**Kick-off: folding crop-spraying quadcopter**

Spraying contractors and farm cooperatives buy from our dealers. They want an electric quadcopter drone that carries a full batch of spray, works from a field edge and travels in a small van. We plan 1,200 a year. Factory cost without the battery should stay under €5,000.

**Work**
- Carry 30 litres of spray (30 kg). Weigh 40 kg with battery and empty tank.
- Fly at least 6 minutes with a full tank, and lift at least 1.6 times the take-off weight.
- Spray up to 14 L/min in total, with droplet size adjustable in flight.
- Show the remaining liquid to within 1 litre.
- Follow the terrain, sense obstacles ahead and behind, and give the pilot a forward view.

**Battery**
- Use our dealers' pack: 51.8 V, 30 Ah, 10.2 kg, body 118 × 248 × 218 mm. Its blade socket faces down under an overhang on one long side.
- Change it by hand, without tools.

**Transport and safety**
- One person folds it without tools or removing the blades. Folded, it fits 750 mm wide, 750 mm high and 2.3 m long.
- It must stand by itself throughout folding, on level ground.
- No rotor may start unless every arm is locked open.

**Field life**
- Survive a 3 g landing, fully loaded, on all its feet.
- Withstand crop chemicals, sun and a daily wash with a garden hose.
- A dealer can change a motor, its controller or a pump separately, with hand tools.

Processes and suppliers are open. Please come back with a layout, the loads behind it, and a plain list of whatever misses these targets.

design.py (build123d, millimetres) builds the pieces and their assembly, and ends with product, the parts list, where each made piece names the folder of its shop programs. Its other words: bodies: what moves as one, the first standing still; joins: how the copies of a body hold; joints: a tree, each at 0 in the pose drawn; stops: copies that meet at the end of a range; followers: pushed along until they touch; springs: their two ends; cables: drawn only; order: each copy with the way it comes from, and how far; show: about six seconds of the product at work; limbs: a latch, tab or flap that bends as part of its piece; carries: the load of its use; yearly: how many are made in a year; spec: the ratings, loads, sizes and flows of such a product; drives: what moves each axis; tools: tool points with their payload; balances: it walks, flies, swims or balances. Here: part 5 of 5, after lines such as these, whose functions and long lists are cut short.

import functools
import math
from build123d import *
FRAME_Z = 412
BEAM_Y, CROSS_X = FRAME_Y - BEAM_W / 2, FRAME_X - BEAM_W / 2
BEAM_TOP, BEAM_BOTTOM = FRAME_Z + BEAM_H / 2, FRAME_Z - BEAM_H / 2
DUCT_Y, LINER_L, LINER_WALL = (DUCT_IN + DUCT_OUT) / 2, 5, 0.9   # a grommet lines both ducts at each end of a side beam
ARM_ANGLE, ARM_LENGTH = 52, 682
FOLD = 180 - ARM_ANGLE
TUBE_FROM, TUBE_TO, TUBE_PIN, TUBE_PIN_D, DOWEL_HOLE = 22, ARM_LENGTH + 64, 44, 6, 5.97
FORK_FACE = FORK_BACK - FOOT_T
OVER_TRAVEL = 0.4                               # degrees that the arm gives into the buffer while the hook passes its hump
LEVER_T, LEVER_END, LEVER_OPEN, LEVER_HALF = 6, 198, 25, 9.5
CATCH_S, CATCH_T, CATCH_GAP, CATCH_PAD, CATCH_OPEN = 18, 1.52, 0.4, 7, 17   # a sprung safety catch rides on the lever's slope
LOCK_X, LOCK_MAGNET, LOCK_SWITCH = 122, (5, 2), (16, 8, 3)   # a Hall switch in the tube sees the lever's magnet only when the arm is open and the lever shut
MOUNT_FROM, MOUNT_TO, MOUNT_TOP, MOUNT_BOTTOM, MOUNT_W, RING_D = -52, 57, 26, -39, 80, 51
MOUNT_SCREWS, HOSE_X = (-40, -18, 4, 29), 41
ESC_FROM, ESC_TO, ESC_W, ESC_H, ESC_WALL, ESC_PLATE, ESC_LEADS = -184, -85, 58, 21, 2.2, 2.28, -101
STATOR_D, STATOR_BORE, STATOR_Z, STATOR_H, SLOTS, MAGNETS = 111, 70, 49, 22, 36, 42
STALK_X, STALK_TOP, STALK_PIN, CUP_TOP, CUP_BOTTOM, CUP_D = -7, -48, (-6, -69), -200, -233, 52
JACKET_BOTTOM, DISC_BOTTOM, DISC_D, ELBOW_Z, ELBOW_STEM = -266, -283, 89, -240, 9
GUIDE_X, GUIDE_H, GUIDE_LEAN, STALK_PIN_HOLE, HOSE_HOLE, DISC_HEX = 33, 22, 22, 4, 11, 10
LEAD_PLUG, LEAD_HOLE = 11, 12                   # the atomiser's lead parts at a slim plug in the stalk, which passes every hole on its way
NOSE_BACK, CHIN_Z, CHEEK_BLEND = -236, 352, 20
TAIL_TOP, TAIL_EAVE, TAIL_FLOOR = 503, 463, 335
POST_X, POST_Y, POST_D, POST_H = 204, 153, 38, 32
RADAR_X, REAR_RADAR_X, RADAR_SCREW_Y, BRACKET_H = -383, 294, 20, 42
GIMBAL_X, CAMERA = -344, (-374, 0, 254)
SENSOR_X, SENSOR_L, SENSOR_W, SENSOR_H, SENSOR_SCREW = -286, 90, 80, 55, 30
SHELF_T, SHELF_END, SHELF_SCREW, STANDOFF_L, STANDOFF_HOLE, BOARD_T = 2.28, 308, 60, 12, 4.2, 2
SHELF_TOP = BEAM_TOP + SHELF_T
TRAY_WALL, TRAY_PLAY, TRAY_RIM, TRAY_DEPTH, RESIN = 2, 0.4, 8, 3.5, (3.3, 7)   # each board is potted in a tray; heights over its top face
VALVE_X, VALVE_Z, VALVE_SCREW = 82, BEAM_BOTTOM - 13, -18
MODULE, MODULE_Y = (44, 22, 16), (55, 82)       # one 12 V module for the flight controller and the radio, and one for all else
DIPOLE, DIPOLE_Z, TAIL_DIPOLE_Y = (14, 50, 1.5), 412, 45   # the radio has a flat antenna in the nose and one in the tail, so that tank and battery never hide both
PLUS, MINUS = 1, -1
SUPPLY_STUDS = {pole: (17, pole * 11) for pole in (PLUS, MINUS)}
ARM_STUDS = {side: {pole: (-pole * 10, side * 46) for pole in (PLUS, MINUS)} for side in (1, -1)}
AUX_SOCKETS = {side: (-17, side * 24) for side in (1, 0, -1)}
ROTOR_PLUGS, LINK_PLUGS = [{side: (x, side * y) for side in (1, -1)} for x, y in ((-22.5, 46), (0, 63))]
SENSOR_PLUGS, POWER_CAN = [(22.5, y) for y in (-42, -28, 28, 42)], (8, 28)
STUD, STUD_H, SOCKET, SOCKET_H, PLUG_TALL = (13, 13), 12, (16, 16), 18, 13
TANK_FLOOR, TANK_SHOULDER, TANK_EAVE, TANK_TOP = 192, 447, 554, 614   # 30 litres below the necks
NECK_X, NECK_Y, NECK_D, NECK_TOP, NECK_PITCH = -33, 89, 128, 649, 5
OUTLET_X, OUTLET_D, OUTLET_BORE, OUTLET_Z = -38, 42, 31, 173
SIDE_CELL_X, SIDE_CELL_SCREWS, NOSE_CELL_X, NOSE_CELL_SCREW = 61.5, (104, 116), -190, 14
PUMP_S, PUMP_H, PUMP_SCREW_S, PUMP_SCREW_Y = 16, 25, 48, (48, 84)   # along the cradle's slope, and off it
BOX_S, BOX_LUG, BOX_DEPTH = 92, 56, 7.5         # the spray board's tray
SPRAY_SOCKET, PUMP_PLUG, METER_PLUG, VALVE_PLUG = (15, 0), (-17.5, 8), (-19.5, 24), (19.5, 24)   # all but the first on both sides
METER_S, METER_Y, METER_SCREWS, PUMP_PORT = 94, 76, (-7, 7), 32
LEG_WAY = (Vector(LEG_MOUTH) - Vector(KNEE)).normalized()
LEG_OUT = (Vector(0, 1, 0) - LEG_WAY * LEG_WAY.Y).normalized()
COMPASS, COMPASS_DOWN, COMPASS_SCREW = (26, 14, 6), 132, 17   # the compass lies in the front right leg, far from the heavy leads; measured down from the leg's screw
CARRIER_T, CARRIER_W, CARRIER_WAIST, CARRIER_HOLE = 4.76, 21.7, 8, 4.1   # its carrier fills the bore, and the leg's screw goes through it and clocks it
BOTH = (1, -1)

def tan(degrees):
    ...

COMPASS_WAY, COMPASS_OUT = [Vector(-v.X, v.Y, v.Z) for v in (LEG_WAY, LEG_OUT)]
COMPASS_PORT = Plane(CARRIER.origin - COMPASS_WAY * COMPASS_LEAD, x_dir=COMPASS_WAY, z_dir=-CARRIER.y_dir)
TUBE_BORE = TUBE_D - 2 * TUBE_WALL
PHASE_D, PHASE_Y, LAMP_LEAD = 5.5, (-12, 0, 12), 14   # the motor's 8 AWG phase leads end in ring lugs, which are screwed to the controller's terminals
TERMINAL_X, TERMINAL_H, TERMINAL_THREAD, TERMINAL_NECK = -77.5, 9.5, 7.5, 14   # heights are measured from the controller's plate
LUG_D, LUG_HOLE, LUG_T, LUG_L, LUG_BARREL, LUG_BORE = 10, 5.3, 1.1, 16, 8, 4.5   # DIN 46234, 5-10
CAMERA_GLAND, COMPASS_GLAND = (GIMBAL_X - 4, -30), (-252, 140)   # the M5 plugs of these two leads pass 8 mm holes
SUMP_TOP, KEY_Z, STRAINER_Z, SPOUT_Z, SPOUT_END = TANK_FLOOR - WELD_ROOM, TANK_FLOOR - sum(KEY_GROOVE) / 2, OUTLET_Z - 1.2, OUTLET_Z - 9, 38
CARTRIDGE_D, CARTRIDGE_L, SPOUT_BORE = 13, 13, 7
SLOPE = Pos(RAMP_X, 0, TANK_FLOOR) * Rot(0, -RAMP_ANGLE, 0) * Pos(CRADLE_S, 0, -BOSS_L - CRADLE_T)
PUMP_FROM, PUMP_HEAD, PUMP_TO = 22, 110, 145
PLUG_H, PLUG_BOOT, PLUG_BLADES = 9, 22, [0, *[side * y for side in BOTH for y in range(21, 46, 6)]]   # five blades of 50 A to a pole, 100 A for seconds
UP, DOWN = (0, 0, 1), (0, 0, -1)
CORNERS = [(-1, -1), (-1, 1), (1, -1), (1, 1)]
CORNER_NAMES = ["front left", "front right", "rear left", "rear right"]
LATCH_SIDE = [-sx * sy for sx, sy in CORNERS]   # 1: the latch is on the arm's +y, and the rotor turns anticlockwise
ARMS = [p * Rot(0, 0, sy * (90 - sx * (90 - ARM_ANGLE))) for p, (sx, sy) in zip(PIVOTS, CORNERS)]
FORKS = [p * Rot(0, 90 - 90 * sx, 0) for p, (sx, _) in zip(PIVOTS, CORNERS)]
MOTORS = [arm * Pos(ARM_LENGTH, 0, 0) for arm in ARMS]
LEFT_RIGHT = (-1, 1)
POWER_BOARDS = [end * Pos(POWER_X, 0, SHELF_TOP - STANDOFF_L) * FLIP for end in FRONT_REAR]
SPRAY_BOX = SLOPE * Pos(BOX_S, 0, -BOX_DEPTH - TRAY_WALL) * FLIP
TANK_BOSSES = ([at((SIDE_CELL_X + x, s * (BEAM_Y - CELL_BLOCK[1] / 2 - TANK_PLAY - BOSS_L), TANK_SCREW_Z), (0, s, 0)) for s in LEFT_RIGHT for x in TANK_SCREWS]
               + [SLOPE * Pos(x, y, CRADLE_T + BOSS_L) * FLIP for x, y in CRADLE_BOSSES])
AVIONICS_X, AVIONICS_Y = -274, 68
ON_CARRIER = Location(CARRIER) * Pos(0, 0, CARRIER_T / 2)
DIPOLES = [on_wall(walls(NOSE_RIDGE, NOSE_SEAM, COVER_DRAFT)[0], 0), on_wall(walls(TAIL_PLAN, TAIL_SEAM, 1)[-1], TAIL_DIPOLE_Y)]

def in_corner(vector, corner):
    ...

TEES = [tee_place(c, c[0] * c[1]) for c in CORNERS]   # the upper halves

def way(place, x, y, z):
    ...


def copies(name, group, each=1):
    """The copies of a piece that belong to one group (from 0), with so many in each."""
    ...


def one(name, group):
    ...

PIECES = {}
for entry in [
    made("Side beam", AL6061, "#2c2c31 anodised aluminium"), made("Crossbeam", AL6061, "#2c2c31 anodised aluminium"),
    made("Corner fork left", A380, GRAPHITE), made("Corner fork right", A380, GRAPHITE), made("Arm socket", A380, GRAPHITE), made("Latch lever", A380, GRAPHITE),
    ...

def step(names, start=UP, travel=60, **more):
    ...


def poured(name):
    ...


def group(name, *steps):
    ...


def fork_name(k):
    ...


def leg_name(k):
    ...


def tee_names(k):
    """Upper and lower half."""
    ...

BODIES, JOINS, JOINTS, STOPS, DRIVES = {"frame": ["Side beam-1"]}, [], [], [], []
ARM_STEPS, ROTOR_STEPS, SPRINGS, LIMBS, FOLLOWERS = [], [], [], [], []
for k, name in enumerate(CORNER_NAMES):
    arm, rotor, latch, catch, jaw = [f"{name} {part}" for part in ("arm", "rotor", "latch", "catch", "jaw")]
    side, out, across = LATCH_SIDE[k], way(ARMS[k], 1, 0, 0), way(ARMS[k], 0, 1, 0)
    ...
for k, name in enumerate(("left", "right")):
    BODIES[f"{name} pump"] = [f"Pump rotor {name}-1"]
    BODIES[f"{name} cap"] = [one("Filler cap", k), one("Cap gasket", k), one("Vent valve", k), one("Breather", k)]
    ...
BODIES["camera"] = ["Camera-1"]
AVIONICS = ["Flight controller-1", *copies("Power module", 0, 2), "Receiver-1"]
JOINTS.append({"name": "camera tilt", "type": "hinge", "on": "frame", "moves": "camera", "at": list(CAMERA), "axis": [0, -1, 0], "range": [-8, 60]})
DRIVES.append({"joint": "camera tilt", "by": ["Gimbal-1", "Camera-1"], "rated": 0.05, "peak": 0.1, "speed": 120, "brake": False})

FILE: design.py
JOINS += [*[[n, "Tank-1", "weld"] for n in ("Outlet neck-1", *copies("Tank boss", 0, len(TANK_BOSSES)))],
          ["Outlet seal-1", "Outlet neck-1", "press"], ["Outlet cap-1", "Outlet seal-1", "press"], ["Outlet fork-1", "Outlet neck-1", "snap"], ["Spray resin-1", "Spray cover-1", "glue"],
          ["Compass sleeve-1", "Skid-2", "press"], ["Link antenna-1", "Nose hood-1", "glue"], ["Link antenna-2", "Tail cover-1", "glue"], *[[n, "Shelf-2", "press"] for n in copies("Clinch nut", 0, 4)],
          *[[n, "Shelf-1", "glue"] for n in AVIONICS]]   # these and the antennas sit on foam tape

RIGHT, FORE, AFT = (0, 1, 0), (-1, 0, 0), (1, 0, 0)
OFF_SLOPE = way(SLOPE, 0, 0, -1)
ORDER = [step("Side beam-1"), step(copies("Crossbeam", 0, 2), RIGHT), step("Side beam-2", RIGHT)]
for k, (sx, sy) in enumerate(CORNERS):
    ORDER += [step(one("Beam grommet", k), (sx, 0, 0), 20), step(fork_name(k), (0, sy, 0)), step(one("Hinge grommet", k), (0, sy, 0), 30), step(copies("Corner screw", k, 2) + copies("Corner bolt", k, 2), (0, sy, 0), 80), step(copies("Corner nut", k, 2), (0, -sy, 0), 30),
              step(one("Stowage clip", k), (0, sy, 0)), step(copies("Clip bolt", k, 2), (0, -sy, 0), 70), step(copies("Clip nut", k, 2), (0, sy, 0), 30)]
for k, sy in enumerate(LEFT_RIGHT):
    ORDER += [step(copies("Rivet nut", k, 2), (0, -sy, 0), 30), step(one("Battery rail", k), (0, -sy, 0), 40), step(copies("Rail screw", k, 2), (0, -sy, 0), 40), step(one("Side load cell", k)), step(copies("Cell screw", k, 2)),
              step(("Valve left-1", "Valve right-1")[k], DOWN), step(one("Valve screw", k), DOWN),
              group(f"shelf {k + 1}", step(one("Shelf", k)), step(copies("Standoff", k, 4)), *[step(copies("Clinch nut", 0, 4), DOWN)] * k, step(one("Power tray", k), DOWN), step(one("Power board", k), DOWN),
                    step(copies("Board screw", k, 2) + copies("Cover stay", k, 2), DOWN), poured(one("Power resin", k))),
              step(f"@shelf {k + 1}"), step(copies("Shelf screw", k, 2))]
ORDER += [step("Cell stop-1"), group("front cell", step("Front load cell-1"), step("Tank pad-1"), step(copies("Pad screw", 0, 2), DOWN)), step("@front cell"), step(copies("Front cell screw", 0, 2)),
          step("Battery plug-1"), step(copies("Plug screw", 0, 2)), step(AVIONICS)]
GEAR = []
COMPASS_STEPS = [group("compass", step("Compass carrier-1"), step("Compass-1", COMPASS_OUT), step(copies("Compass screw", 0, 2), COMPASS_OUT)), step("@compass", COMPASS_WAY, 200),
                 step("Compass sleeve-1", COMPASS_PORT.z_dir, 20)]
for n in range(2):
    ends = [(k, in_corner(LEG_WAY, CORNERS[k]), in_corner(LEG_OUT, CORNERS[k])) for k in (n, n + 2)]
    GEAR += [group(f"skid {n + 1}", step(one("Skid", n)), *COMPASS_STEPS * n,
                   *[{"put": [one("Foot", k)], "along": one("Skid", n)} for k, _, _ in ends],
                   *[s for k, along, outward in ends for s in (step(leg_name(k), along), step(one("Leg screw", k), outward))]),
             step(f"@skid {n + 1}", DOWN), step([b for k, _, _ in ends for b in copies("Leg bolt", k, 2)], UP, 90)]
GEAR += [step(tee_names(k)[1], way(TEES[k], 0, 0, -1), 25) for k in range(4)] + [step(one("Crossbar", n), way(TEES[2 * n], 0, 0, 1)) for n in range(2)]
for k in range(4):
    GEAR += [step(tee_names(k)[0], way(TEES[k], 0, 0, 1)), *[step(copies("Tee screw", 2 * k + n, 2), way(TEES[k], 0, 0, 1 - 2 * n), 30) for n in range(2)]]
ORDER += [
    *GEAR, *ARM_STEPS,   # the arms are wired to the power boards before the covers go on
    group("front radar", step("Radar bracket-1"), step("Front radar-1", FORE), step(copies("Radar screw", 0, 2), AFT)),
    group("rear radar", step("Radar bracket-2"), step("Rear radar-1", AFT), step(copies("Radar screw", 1, 2), FORE)),
    group("terrain radar", step("Sensor box-1"), step("Terrain radar-1", DOWN), step(copies("Terrain screw", 0, 4), DOWN)),
    group("chin", step("Nose chin-1"), step("@front radar", DOWN), step("@terrain radar", DOWN), step(copies("Hanger screw", 0, 2) + copies("Hanger screw", 2, 2), UP, 130),
          step(["Gimbal-1", "Camera-1"], DOWN, 120), step(copies("Gimbal screw", 0, 2), UP, 130)),
    step("@chin", FORE, 150), step(copies("Tab screw", 0, 2) + copies("Stay screw", 0, 2), DOWN, 90),
    group("hood", step("Nose hood-1"), step("Link antenna-1", way(DIPOLES[0], *UP), 20)), step("@hood", UP, 120), step(copies("Hood screw", 0, 4), DOWN, 170),
    group("tub", step("Tail tub-1"), step("@rear radar", DOWN), step(copies("Hanger screw", 1, 2), UP, 80)), step("@tub", AFT, 110), step(copies("Tab screw", 1, 2) + copies("Stay screw", 1, 2), DOWN, 90),
    group("tail", step("Tail cover-1"), step(copies("Antenna", 0, 2), DOWN, 160), step("Link antenna-2", way(DIPOLES[1], *UP), 20)), step("@tail", UP, 100), step(copies("Tail screw", 0, 4), UP, 90),
    group("spray box", step("Spray cover-1"), step("Spray board-1", OFF_SLOPE), step(copies("Spray board screw", 0, 4), OFF_SLOPE), poured("Spray resin-1")),
    group("pumps", step("Pump cradle-1"), step(["Pump left-1", "Pump rotor left-1"], OFF_SLOPE), step(["Pump right-1", "Pump rotor right-1"], OFF_SLOPE), step(copies("Pump screw", 0, 4), OFF_SLOPE),
          step("@spray box", OFF_SLOPE), step(copies("Flow meter", 0, 2), OFF_SLOPE), step(copies("Cradle screw", 0, 6), OFF_SLOPE)),
    *[group(f"cap {k + 1}", step(one("Filler cap", k)), step([one(n, k) for n in ("Cap gasket", "Vent valve", "Breather")], DOWN)) for k in range(2)],
    group("welded tank", step("Tank-1"), step(copies("Filler neck", 0, 2)), step("Outlet neck-1", DOWN), *[step(one("Tank boss", k), way(p, *UP), 40) for k, p in enumerate(TANK_BOSSES)]),
    group("sump", step("Outlet cap-1"), *[step(one("Hose cartridge", k), (0, sy, 0)) for k, sy in enumerate(LEFT_RIGHT)], step("Strainer-1")),
    group("tank", step("@welded tank"), step("@pumps", OFF_SLOPE), step(copies("Cradle bolt", 0, 4), OFF_SLOPE, 80), step("Outlet seal-1", DOWN, 20), step("@sump", DOWN, 90), step("Outlet fork-1", FORE),
          step("@cap 1"), step("@cap 2")),
    step("@tank", UP, 420), *[step(copies(n, k, 2), (0, sy, 0)) for n in ("Tank ring", "Tank screw") for k, sy in enumerate(LEFT_RIGHT)], *ROTOR_STEPS, step("Battery-1", UP, 220)]


# ================================================================ Cables and hoses
# Supply rails
#   51.8 V, 176 A in loaded hover, 22 A for spraying, 450 A for seconds: battery (switch, pre-charge, fuse) > blade plug > two braids of 70 mm2 > the rear power board's supply studs
#   51.8 V, 88 A in hover and 214 A for seconds: from the same studs, two insulated flat braids of 16 mm2, each in its own duct of the left beam > the front board's supply studs
#     Every plus stud is M8 and every minus stud M6, and a lug fits only its own; each bears 250 A
#   51.8 V, 44 A each in hover and 107 A for seconds: the arm studs of each board > two leads of 8 AWG > motor controller > M5 terminals > three phase leads of 8 AWG (69 A in hover) > stator
#   51.8 V through sealed M12 sockets of 16 A: the two atomisers, fused 15 A, and the spray board, fused 8 A (rear board); the two power modules, fused 8 and 15 A (front board)
#     The bus stands at 58.8 V when full; its suppressors clamp at 97 V, under the modules' 100 V
#   12 V, 1.5 A: power module 1 > flight controller > radio and camera, and nothing else
#   12 V, 3 A: power module 2 > front board > trunk in the right beam > rear board. Every branch has a fuse of its own, the trunk too; one branch is the flight controller's second supply
#     The signal grounds of the trunk and the arms lie behind 100 ohms, so no motor current returns through them
#     Front and rear board are alike; the plugs that one of them doesn't use are shut with sealing caps, which are not drawn
# What drives what
#   rotors: their controllers, over CAN 1, which has no other node; each feeds its arm's lamp with 12 V. They have no brake and no encoder, and stop when the bus falls silent
#     Each controller reads its arm's lock switch; no rotor starts until all four report a shut lever. In flight an open switch only warns
#   atomisers: their own drivers, over CAN 2, a pair in each M12 lead; they stop likewise. Pumps, valves and flow meters: the spray board, on CAN 2. Three radars and the compass: CAN 2
#   camera: one lead to the video link, with 12 V, its video and its tilt command. Load cells, antennas and video link: the flight controller
#   The radio's stop command and the battery's switch cut the drives. If a rotor fails in flight, the flight controller cuts the other three within 0.3 s
# The liquid's way: strainer > outlet cap > pump > flow meter > valve > hose in the rear arm > jacket > disc. Hoses are 8 x 6 and are listed as cables
# Through the beams' ducts go the braids' flat pressed ends, the coaxial leads' MMCX plugs, and the trunk's crimped contacts, which are then pushed into their housing
RED, LEAD, HOSE, DARK_HOSE = "#b3221c rubber", "black rubber", "#e4e4e8 plastic", "#303035 plastic"


def run(*points, place=Location(), body="frame", side=1):
    """Corners of a cable's way; side -1 mirrors them."""
    return [(body, (place * Pos(x, side * y, z)).position) for x, y, z in points]


def cable(d, finish, *runs):
    """Rounds each corner to a little over three diameters."""
    corners = [corner for part in runs for corner in part]
    ways = [(b - a).normalized() for (_, a), (_, b) in zip(corners, corners[1:])]
    through = [(*corners[0], ways[0])]
    for (body, corner), a, b in zip(corners[1:], ways, ways[1:]):
        back = 3.15 * d * tan(a.get_angle(b) / 2)
        through += [(body, corner - a * back, a), (body, corner + b * back, b)] if back > 0.5 else [(body, corner, a)]
    through.append((*corners[-1], ways[-1]))
    return {"d": d, "finish": finish, "through": [[body, list(point), list(heading)] for body, point, heading in through]}


def plugged(place, at, out):
    """From a plug of a board, straight out to so far over it."""
    return run((*at, BOARD_T + RESIN[1]), (*at, BOARD_T + out), place=place)

def bolted(place, at, d):
    """A lug on a terminal of a board."""
    return run((*at, BOARD_T + STUD_H + d / 2), place=place)


def slack(turn):
    """Three loose turns in an arm's tube: they give 65 mm as the arm folds, where the hose takes up 45 and a lead 30."""
    return [(110 + 32 * n, *tuple(Vector(15, 0).rotate(Axis.Z, turn + 90 * n))[:2]) for n in range(13)]


FRONT_BOARD, REAR_BOARD = POWER_BOARDS
LUG_Z_ARM, ESC_Z, FC_Z = SHELF_TOP - STANDOFF_L - BOARD_T - STUD_H - 2.75, MOUNT_TOP + ESC_PLATE + ESC_H - ESC_WALL - 6, SHELF_TOP + 9
FC_FRONT, FC_BACK, BRAID, FEED = AVIONICS_X - 24, AVIONICS_X + 24, 5, 4.5   # the braids are 5 x 16 and 4.5 x 18
INNER_LANE, OUTER_LANE = BEAM_Y - DUCT_Y, BEAM_Y + DUCT_Y
CABLES = []
for k, (sx, sy) in enumerate(CORNERS):
    arm, side, power = f"{CORNER_NAMES[k]} arm", LATCH_SIDE[k], POWER_BOARDS[k // 2]
    frame, in_arm = functools.partial(run, side=sy), functools.partial(run, place=ARMS[k], body=arm, side=side)
    at_motor = functools.partial(run, place=MOTORS[k], body=arm, side=side)

    def hinge(window, bolt, turn):
        """Through the fork's window at (x, z), and past the pivot bolt at (y, z) on its latch side, where the folded arm leaves the widest bend; z counts toward the frame's beam."""
        (x, z), (y, high) = window, bolt
        return run((x, FORK_FACE - 2, z), place=FORKS[k], side=-sy) + in_arm((2, y, sx * high), (64, y, sx * high), *[(u, v, sx * w) for u, v, w in slack(turn)])

    if sx > 0:
        approach = [frame((267, 86, LUG_Z_ARM), (274, 122, 371), (216.5, 132, 371)), frame((287, 90, LUG_Z_ARM), (282, 130, 377), (216.5, 138, 377)), frame((256, 124, 380), (210.5, 133, 378))]
    else:
        approach = [frame((-267, 82, LUG_Z_ARM), (-298, 112, 426), (-298, 142, 453), (-216.5, 142, 453)), frame((-287, 100, LUG_Z_ARM), (-287, 140, 447), (-216.5, 140, 447)),
                    frame((-254, 100, 402), (-252, 133, 404), (-252, 133, 444), (-210.5, 133, 444))]
    starts = [bolted(power, ARM_STUDS[side][PLUS], 5.5), bolted(power, ARM_STUDS[side][MINUS], 5.5), plugged(power, ROTOR_PLUGS[side], 27)]
    lanes = [(5.5, RED, (16.5, -5), (14, -3), -28, (5.3, -8)), (5.5, LEAD, (16.5, 1), (14, 4), 44, (-0.5, 0)), (3.5, LEAD, (10.5, 2), (9, 9), 116, (-5.7, 4))]
    for start, way_in, (d, finish, window, bolt, turn, (y, z)) in zip(starts, approach, lanes):
        CABLES.append(cable(d, finish, start, way_in, hinge(window, bolt, turn), at_motor((ESC_LEADS - 40, y, z), (ESC_LEADS, y, z), (ESC_LEADS, y, ESC_Z))))
    barrel = MOUNT_TOP + ESC_PLATE + TERMINAL_H + LUG_T + LUG_BORE / 2
    CABLES += [cable(PHASE_D, LEAD, at_motor((TERMINAL_X + LUG_L, y, barrel), (-46, y, STATOR_Z - 4.5 - PHASE_D / 2))) for y in PHASE_Y]
    lock_y = TUBE_BORE / 2 - LOCK_SWITCH[2] / 2
    CABLES.append(cable(2, LEAD, in_arm((LOCK_X + LOCK_SWITCH[0] / 2, lock_y, 0)), at_motor((ESC_LEADS - 50, lock_y, 0), (ESC_LEADS - 6, 3, 4), (ESC_LEADS - 6, 3, ESC_Z))))
    CABLES.append(cable(2.5, LEAD, at_motor((ESC_LEADS + 6, 3, ESC_Z), (ESC_LEADS + 6, 3, 10), (-60, LAMP_LEAD, 8), (0, LAMP_LEAD, 0), (28, side * LAMP_LEAD, 0), (TUBE_TO - ARM_LENGTH, side * LAMP_LEAD, 0))))
    if sx > 0:
        CABLES.append(cable(5, LEAD, plugged(power, AUX_SOCKETS[side], 46), frame((262, 120, 364), (210.5, 135, 372)), hinge((10.5, -4), (8, 1), 188),
                            at_motor((-150, 2, 14), (-125, 14, 2), (-90, 14, -4), (-40, 0, -4), (STALK_X, 0, -4), (STALK_X, 0, CUP_TOP - 1))))
        CABLES.append(cable(LEAD_PLUG, LEAD, at_motor((STALK_X, 0, -100), (STALK_X, 0, -155))))
        lane = STALK_X + GUIDE_X - 6
        drop = [(HOSE_X, 0, -43), (lane, 0, -66), (lane, 0, -165), (STALK_X + GUIDE_X + 2, 0, -196)]
        CABLES.append(cable(8, HOSE, frame((VALVE_X + 6, BEAM_Y, VALVE_Z), (VALVE_X + 22, BEAM_Y, VALVE_Z), (VALVE_X + 46, 194, VALVE_Z - 11), (178, 194, VALVE_Z - 11)),
                            in_arm((-8, 10, -9.5), (64, 10, -9.5), *slack(-100)), at_motor((-140, -13, -4), (-80, -12, 4), (-10, 0, 10), (HOSE_X, 0, 10), *drop, (STALK_X + GUIDE_X + 2, 0, ELBOW_Z + 15))))
        CABLES.append(cable(12, DARK_HOSE, at_motor((lane, 0, -88), (lane, 0, -160))))

FEEDS = [(PLUS, RED, INNER_LANE, [(277, -62, 398), (258, -92, 398), (259, -126, FRAME_Z)], 259, -281, [(-279, -112, 404), (-286, -70, 402), (-281, -14, 396)]),
         (MINUS, LEAD, OUTER_LANE, [(278, -14, 388), (280, -80, 386), (278, -126, FRAME_Z)], 264, -294, [(-292, -112, 396), (-285, -60, 388)])]
for pole, finish, lane, rear, tail, nose, front in FEEDS:
    stud = bolted(REAR_BOARD, SUPPLY_STUDS[pole], BRAID)
    (_, y, low), top = stud[0][1], SHELF_TOP + PLUG_H / 2 + 1
    CABLES.append(cable(BRAID, finish, run((CROSS_X + PLUG_BOOT, y, top), (SHELF_END + 10, y, top), (SHELF_END + 10, y, low)), stud))   # round the shelf's edge
    CABLES.append(cable(FEED, finish, bolted(REAR_BOARD, SUPPLY_STUDS[pole], FEED), run(*rear, (tail, -lane, FRAME_Z), (nose, -lane, FRAME_Z), *front), bolted(FRONT_BOARD, SUPPLY_STUDS[pole], FEED)))


def coax(z, tail, nose):
    """From the tail through the right beam's outer duct, so far over its middle, and into the nose."""
    z += FRAME_Z
    return cable(2.5, LEAD, tail, run((269, 138, z), (256, OUTER_LANE, z), (-262, OUTER_LANE, z), (-330, 150, z), *nose))


def post(side):
    return run((POST_X, POST_Y, TAIL_TOP + POST_H - 29), (POST_X, POST_Y, 465), side=side)


RECEIVER_FRONT, RECEIVER_Z = AVIONICS_X - 22, FC_Z - 2
CABLES += [
    coax(6, post(1) + run((269, 138, 455)), [(-330, 26, FC_Z), (FC_FRONT, 26, FC_Z)]),
    coax(0, post(-1) + run((278, -138, 460), (278, 138, 460)), [(-334, 20, 420), (-330, -26, FC_Z), (FC_FRONT, -26, FC_Z)]),
    coax(-6, run((0, 0, DIPOLE[2]), (0, 0, 11), place=DIPOLES[1]) + run((312, 100, 406)), [(-338, 20, 410), (-326, 12 - AVIONICS_Y, RECEIVER_Z), (RECEIVER_FRONT, 12 - AVIONICS_Y, RECEIVER_Z)]),
    cable(2.5, LEAD, run((0, 0, DIPOLE[2]), (0, 0, 30), place=DIPOLES[0]), run((-326, -12 - AVIONICS_Y, RECEIVER_Z), (RECEIVER_FRONT, -12 - AVIONICS_Y, RECEIVER_Z))),
    cable(5, LEAD, plugged(REAR_BOARD, LINK_PLUGS[-1], 32), run((279, 104, 410), (261, 126, FRAME_Z), (261, INNER_LANE, FRAME_Z), (-284, INNER_LANE, FRAME_Z), (-282, 104, 394)), plugged(FRONT_BOARD, LINK_PLUGS[1], 34)[::-1]),
    *[cable(5, RED, plugged(FRONT_BOARD, AUX_SOCKETS[side], 56), run((-322, y - 24, 372), (-322, y, FC_Z), (AVIONICS_X - MODULE[0] / 2, y, FC_Z))) for side, y in zip((0, 1), MODULE_Y)],
    cable(3, LEAD, run((AVIONICS_X, 38, RECEIVER_Z), (AVIONICS_X, MODULE_Y[0] - MODULE[1] / 2, RECEIVER_Z))),
    cable(3, LEAD, run((AVIONICS_X, -38, RECEIVER_Z), (AVIONICS_X, 19 - AVIONICS_Y, RECEIVER_Z))),
    cable(5, LEAD, plugged(FRONT_BOARD, LINK_PLUGS[-1], 52), run((-324, -10, 378), (-324, 0, FC_Z), (FC_FRONT, 0, FC_Z))),
    cable(3, LEAD, plugged(FRONT_BOARD, SENSOR_PLUGS[1], 36), run((RADAR_X + 12, 0, 392), (RADAR_X + 12, 0, CHIN_Z - 34), (RADAR_X, 0, CHIN_Z - 34))),
    cable(3, LEAD, plugged(FRONT_BOARD, SENSOR_PLUGS[2], 34), run((SENSOR_X, 0, 374), (SENSOR_X, 0, CHIN_Z - SENSOR_H))),
    cable(3, LEAD, plugged(FRONT_BOARD, SENSOR_PLUGS[3], 46), run((COMPASS_GLAND[0], 84, 374), (*COMPASS_GLAND, 374), (*COMPASS_GLAND, 328)),
          run((0, 0, 28), (0, 0, 0), place=Location(COMPASS_PORT)), run((-66, 0, -CARRIER_T / 2), (-90, -4.8, 4), (COMPASS[0] / 2 - COMPASS_DOWN, -4.8, 4), place=ON_CARRIER)),
    cable(3, LEAD, run((RECEIVER_FRONT, -AVIONICS_Y, RECEIVER_Z), (-334, -AVIONICS_Y, RECEIVER_Z), (*CAMERA_GLAND, 400), (*CAMERA_GLAND, 296), (-334, -30, 278), (-334, -30, CAMERA[2])),
          run((CAMERA[0] + 18, -30, CAMERA[2]), body="camera")),
    cable(3, LEAD, plugged(REAR_BOARD, SENSOR_PLUGS[1], 54), run((REAR_RADAR_X - 12, 0, 348), (REAR_RADAR_X - 12, 0, TAIL_FLOOR - 34), (REAR_RADAR_X, 0, TAIL_FLOOR - 34))),
    cable(2.5, LEAD, run((FC_BACK, 0, FC_Z), (-CROSS_X - 8, 0, FC_Z))),
    cable(5, LEAD, plugged(REAR_BOARD, AUX_SOCKETS[0], 52), run((222, 0, 376), (222, 0, 290)), plugged(SPRAY_BOX, SPRAY_SOCKET, 70)[::-1])]
for side in BOTH:
    frame, on_slope = functools.partial(run, side=side), functools.partial(run, place=SLOPE, side=side)
    pump_plug, meter_plug, valve_plug = [plugged(SPRAY_BOX, (x, -side * y), out) for (x, y), out in ((PUMP_PLUG, 28), (METER_PLUG, 22), (VALVE_PLUG, 24))]
    CABLES += [
        cable(2.5, LEAD, frame((SIDE_CELL_SCREWS[1], BEAM_Y + 9.25, BEAM_TOP + 4), (92, 172.5, BEAM_TOP + 1.6), (-110, 172.5, BEAM_TOP + 1.6), (-219, 170, BEAM_TOP + 1.6),
                               (-219, 130, BEAM_TOP + 1.6), (-219, 104, SHELF_TOP + 2), (-219, 26, FC_Z), (FC_BACK, 26, FC_Z))),
        cable(4, LEAD, pump_plug, on_slope((PUMP_S, 6, -38), (PUMP_S, PUMP_FROM, -38))),
        cable(3, LEAD, meter_plug, on_slope((METER_S, 50, -30), (METER_S, METER_Y - 11, -30))),
        cable(3, LEAD, valve_plug, on_slope((BOX_S + 50, 44, -30)), frame((97, 96, 312), (VALVE_X - 9, 126, 316), (VALVE_X - 9, 128, 379), (VALVE_X - 9, BEAM_Y - 9, 379))),
        cable(8, DARK_HOSE, frame((OUTLET_X, SPOUT_END - 11, SPOUT_Z), (OUTLET_X, SPOUT_END + 18, SPOUT_Z)), on_slope((PUMP_S - PUMP_PORT, 84, -PUMP_H), (PUMP_S - PUMP_PORT, PUMP_HEAD, -PUMP_H))),
        cable(8, HOSE, on_slope((PUMP_S + PUMP_PORT, PUMP_HEAD, -PUMP_H), (PUMP_S + PUMP_PORT, METER_Y, -PUMP_H), (METER_S - 12, METER_Y, -PUMP_H))),
        cable(8, DARK_HOSE, on_slope((METER_S + 12, METER_Y, -PUMP_H), (METER_S + 38, METER_Y, -PUMP_H)), frame((100, 112, 296), (VALVE_X, 122, 318), (VALVE_X, 122, VALVE_Z), (VALVE_X, BEAM_Y - 6, VALVE_Z)))]


def each(joint, value, corners=CORNER_NAMES):
    return {f"{name} {joint}": value for name in corners}


SHOW = [
    {"move": {**each("rotor", 720), "camera tilt": 45}, "seconds": 1.5, "steady": True},
    {"move": {**each("rotor", 2160), **each("atomiser", 3600, CORNER_NAMES[2:]), **each("pump", 2880, ("left", "right"))}, "seconds": 2.5, "steady": True},
    {"move": {**each("catch", CATCH_OPEN), **each("fold", -OVER_TRAVEL)}, "seconds": 0.3},
    {"move": {**each("latch", LEVER_OPEN), **each("blade 1", -90), **each("blade 2", 90), "camera tilt": 0}, "seconds": 0.8},
    {"move": {**each("catch", 0), **each("fold", 0)}, "seconds": 0.2},
    # One side is folded before the other, which keeps the weight well between the feet
    *[{"move": each("fold", FOLD, [name]), "seconds": 0.7} for name in CORNER_NAMES[0::2] + CORNER_NAMES[1::2]]]

product = {
    "name": "HV30 folding agricultural spraying quadcopter", "yearly": 1200, "pieces": PIECES, "bodies": BODIES, "joins": JOINS, "joints": JOINTS, "stops": STOPS,
    "springs": SPRINGS, "limbs": LIMBS, "followers": FOLLOWERS, "drives": DRIVES, "cables": CABLES, "order": ORDER, "show": SHOW, "balances": True,
    "tools": [{"on": "Tank-1", "at": [-55, 0, 410], "payload_kg": 30}],
    "carries": [{"on": ["Tank-1"], "newtons": 295}],
    "spec": {"grams": 40000, "volts": 51.8,
             "flows": [{"of": "water", "bar": 0.05, "in": [NECK_X, -NECK_Y, TANK_TOP], "out": [OUTLET_X, SPOUT_END - CARTRIDGE_L - 2, SPOUT_Z], "bore": 6}]},
}
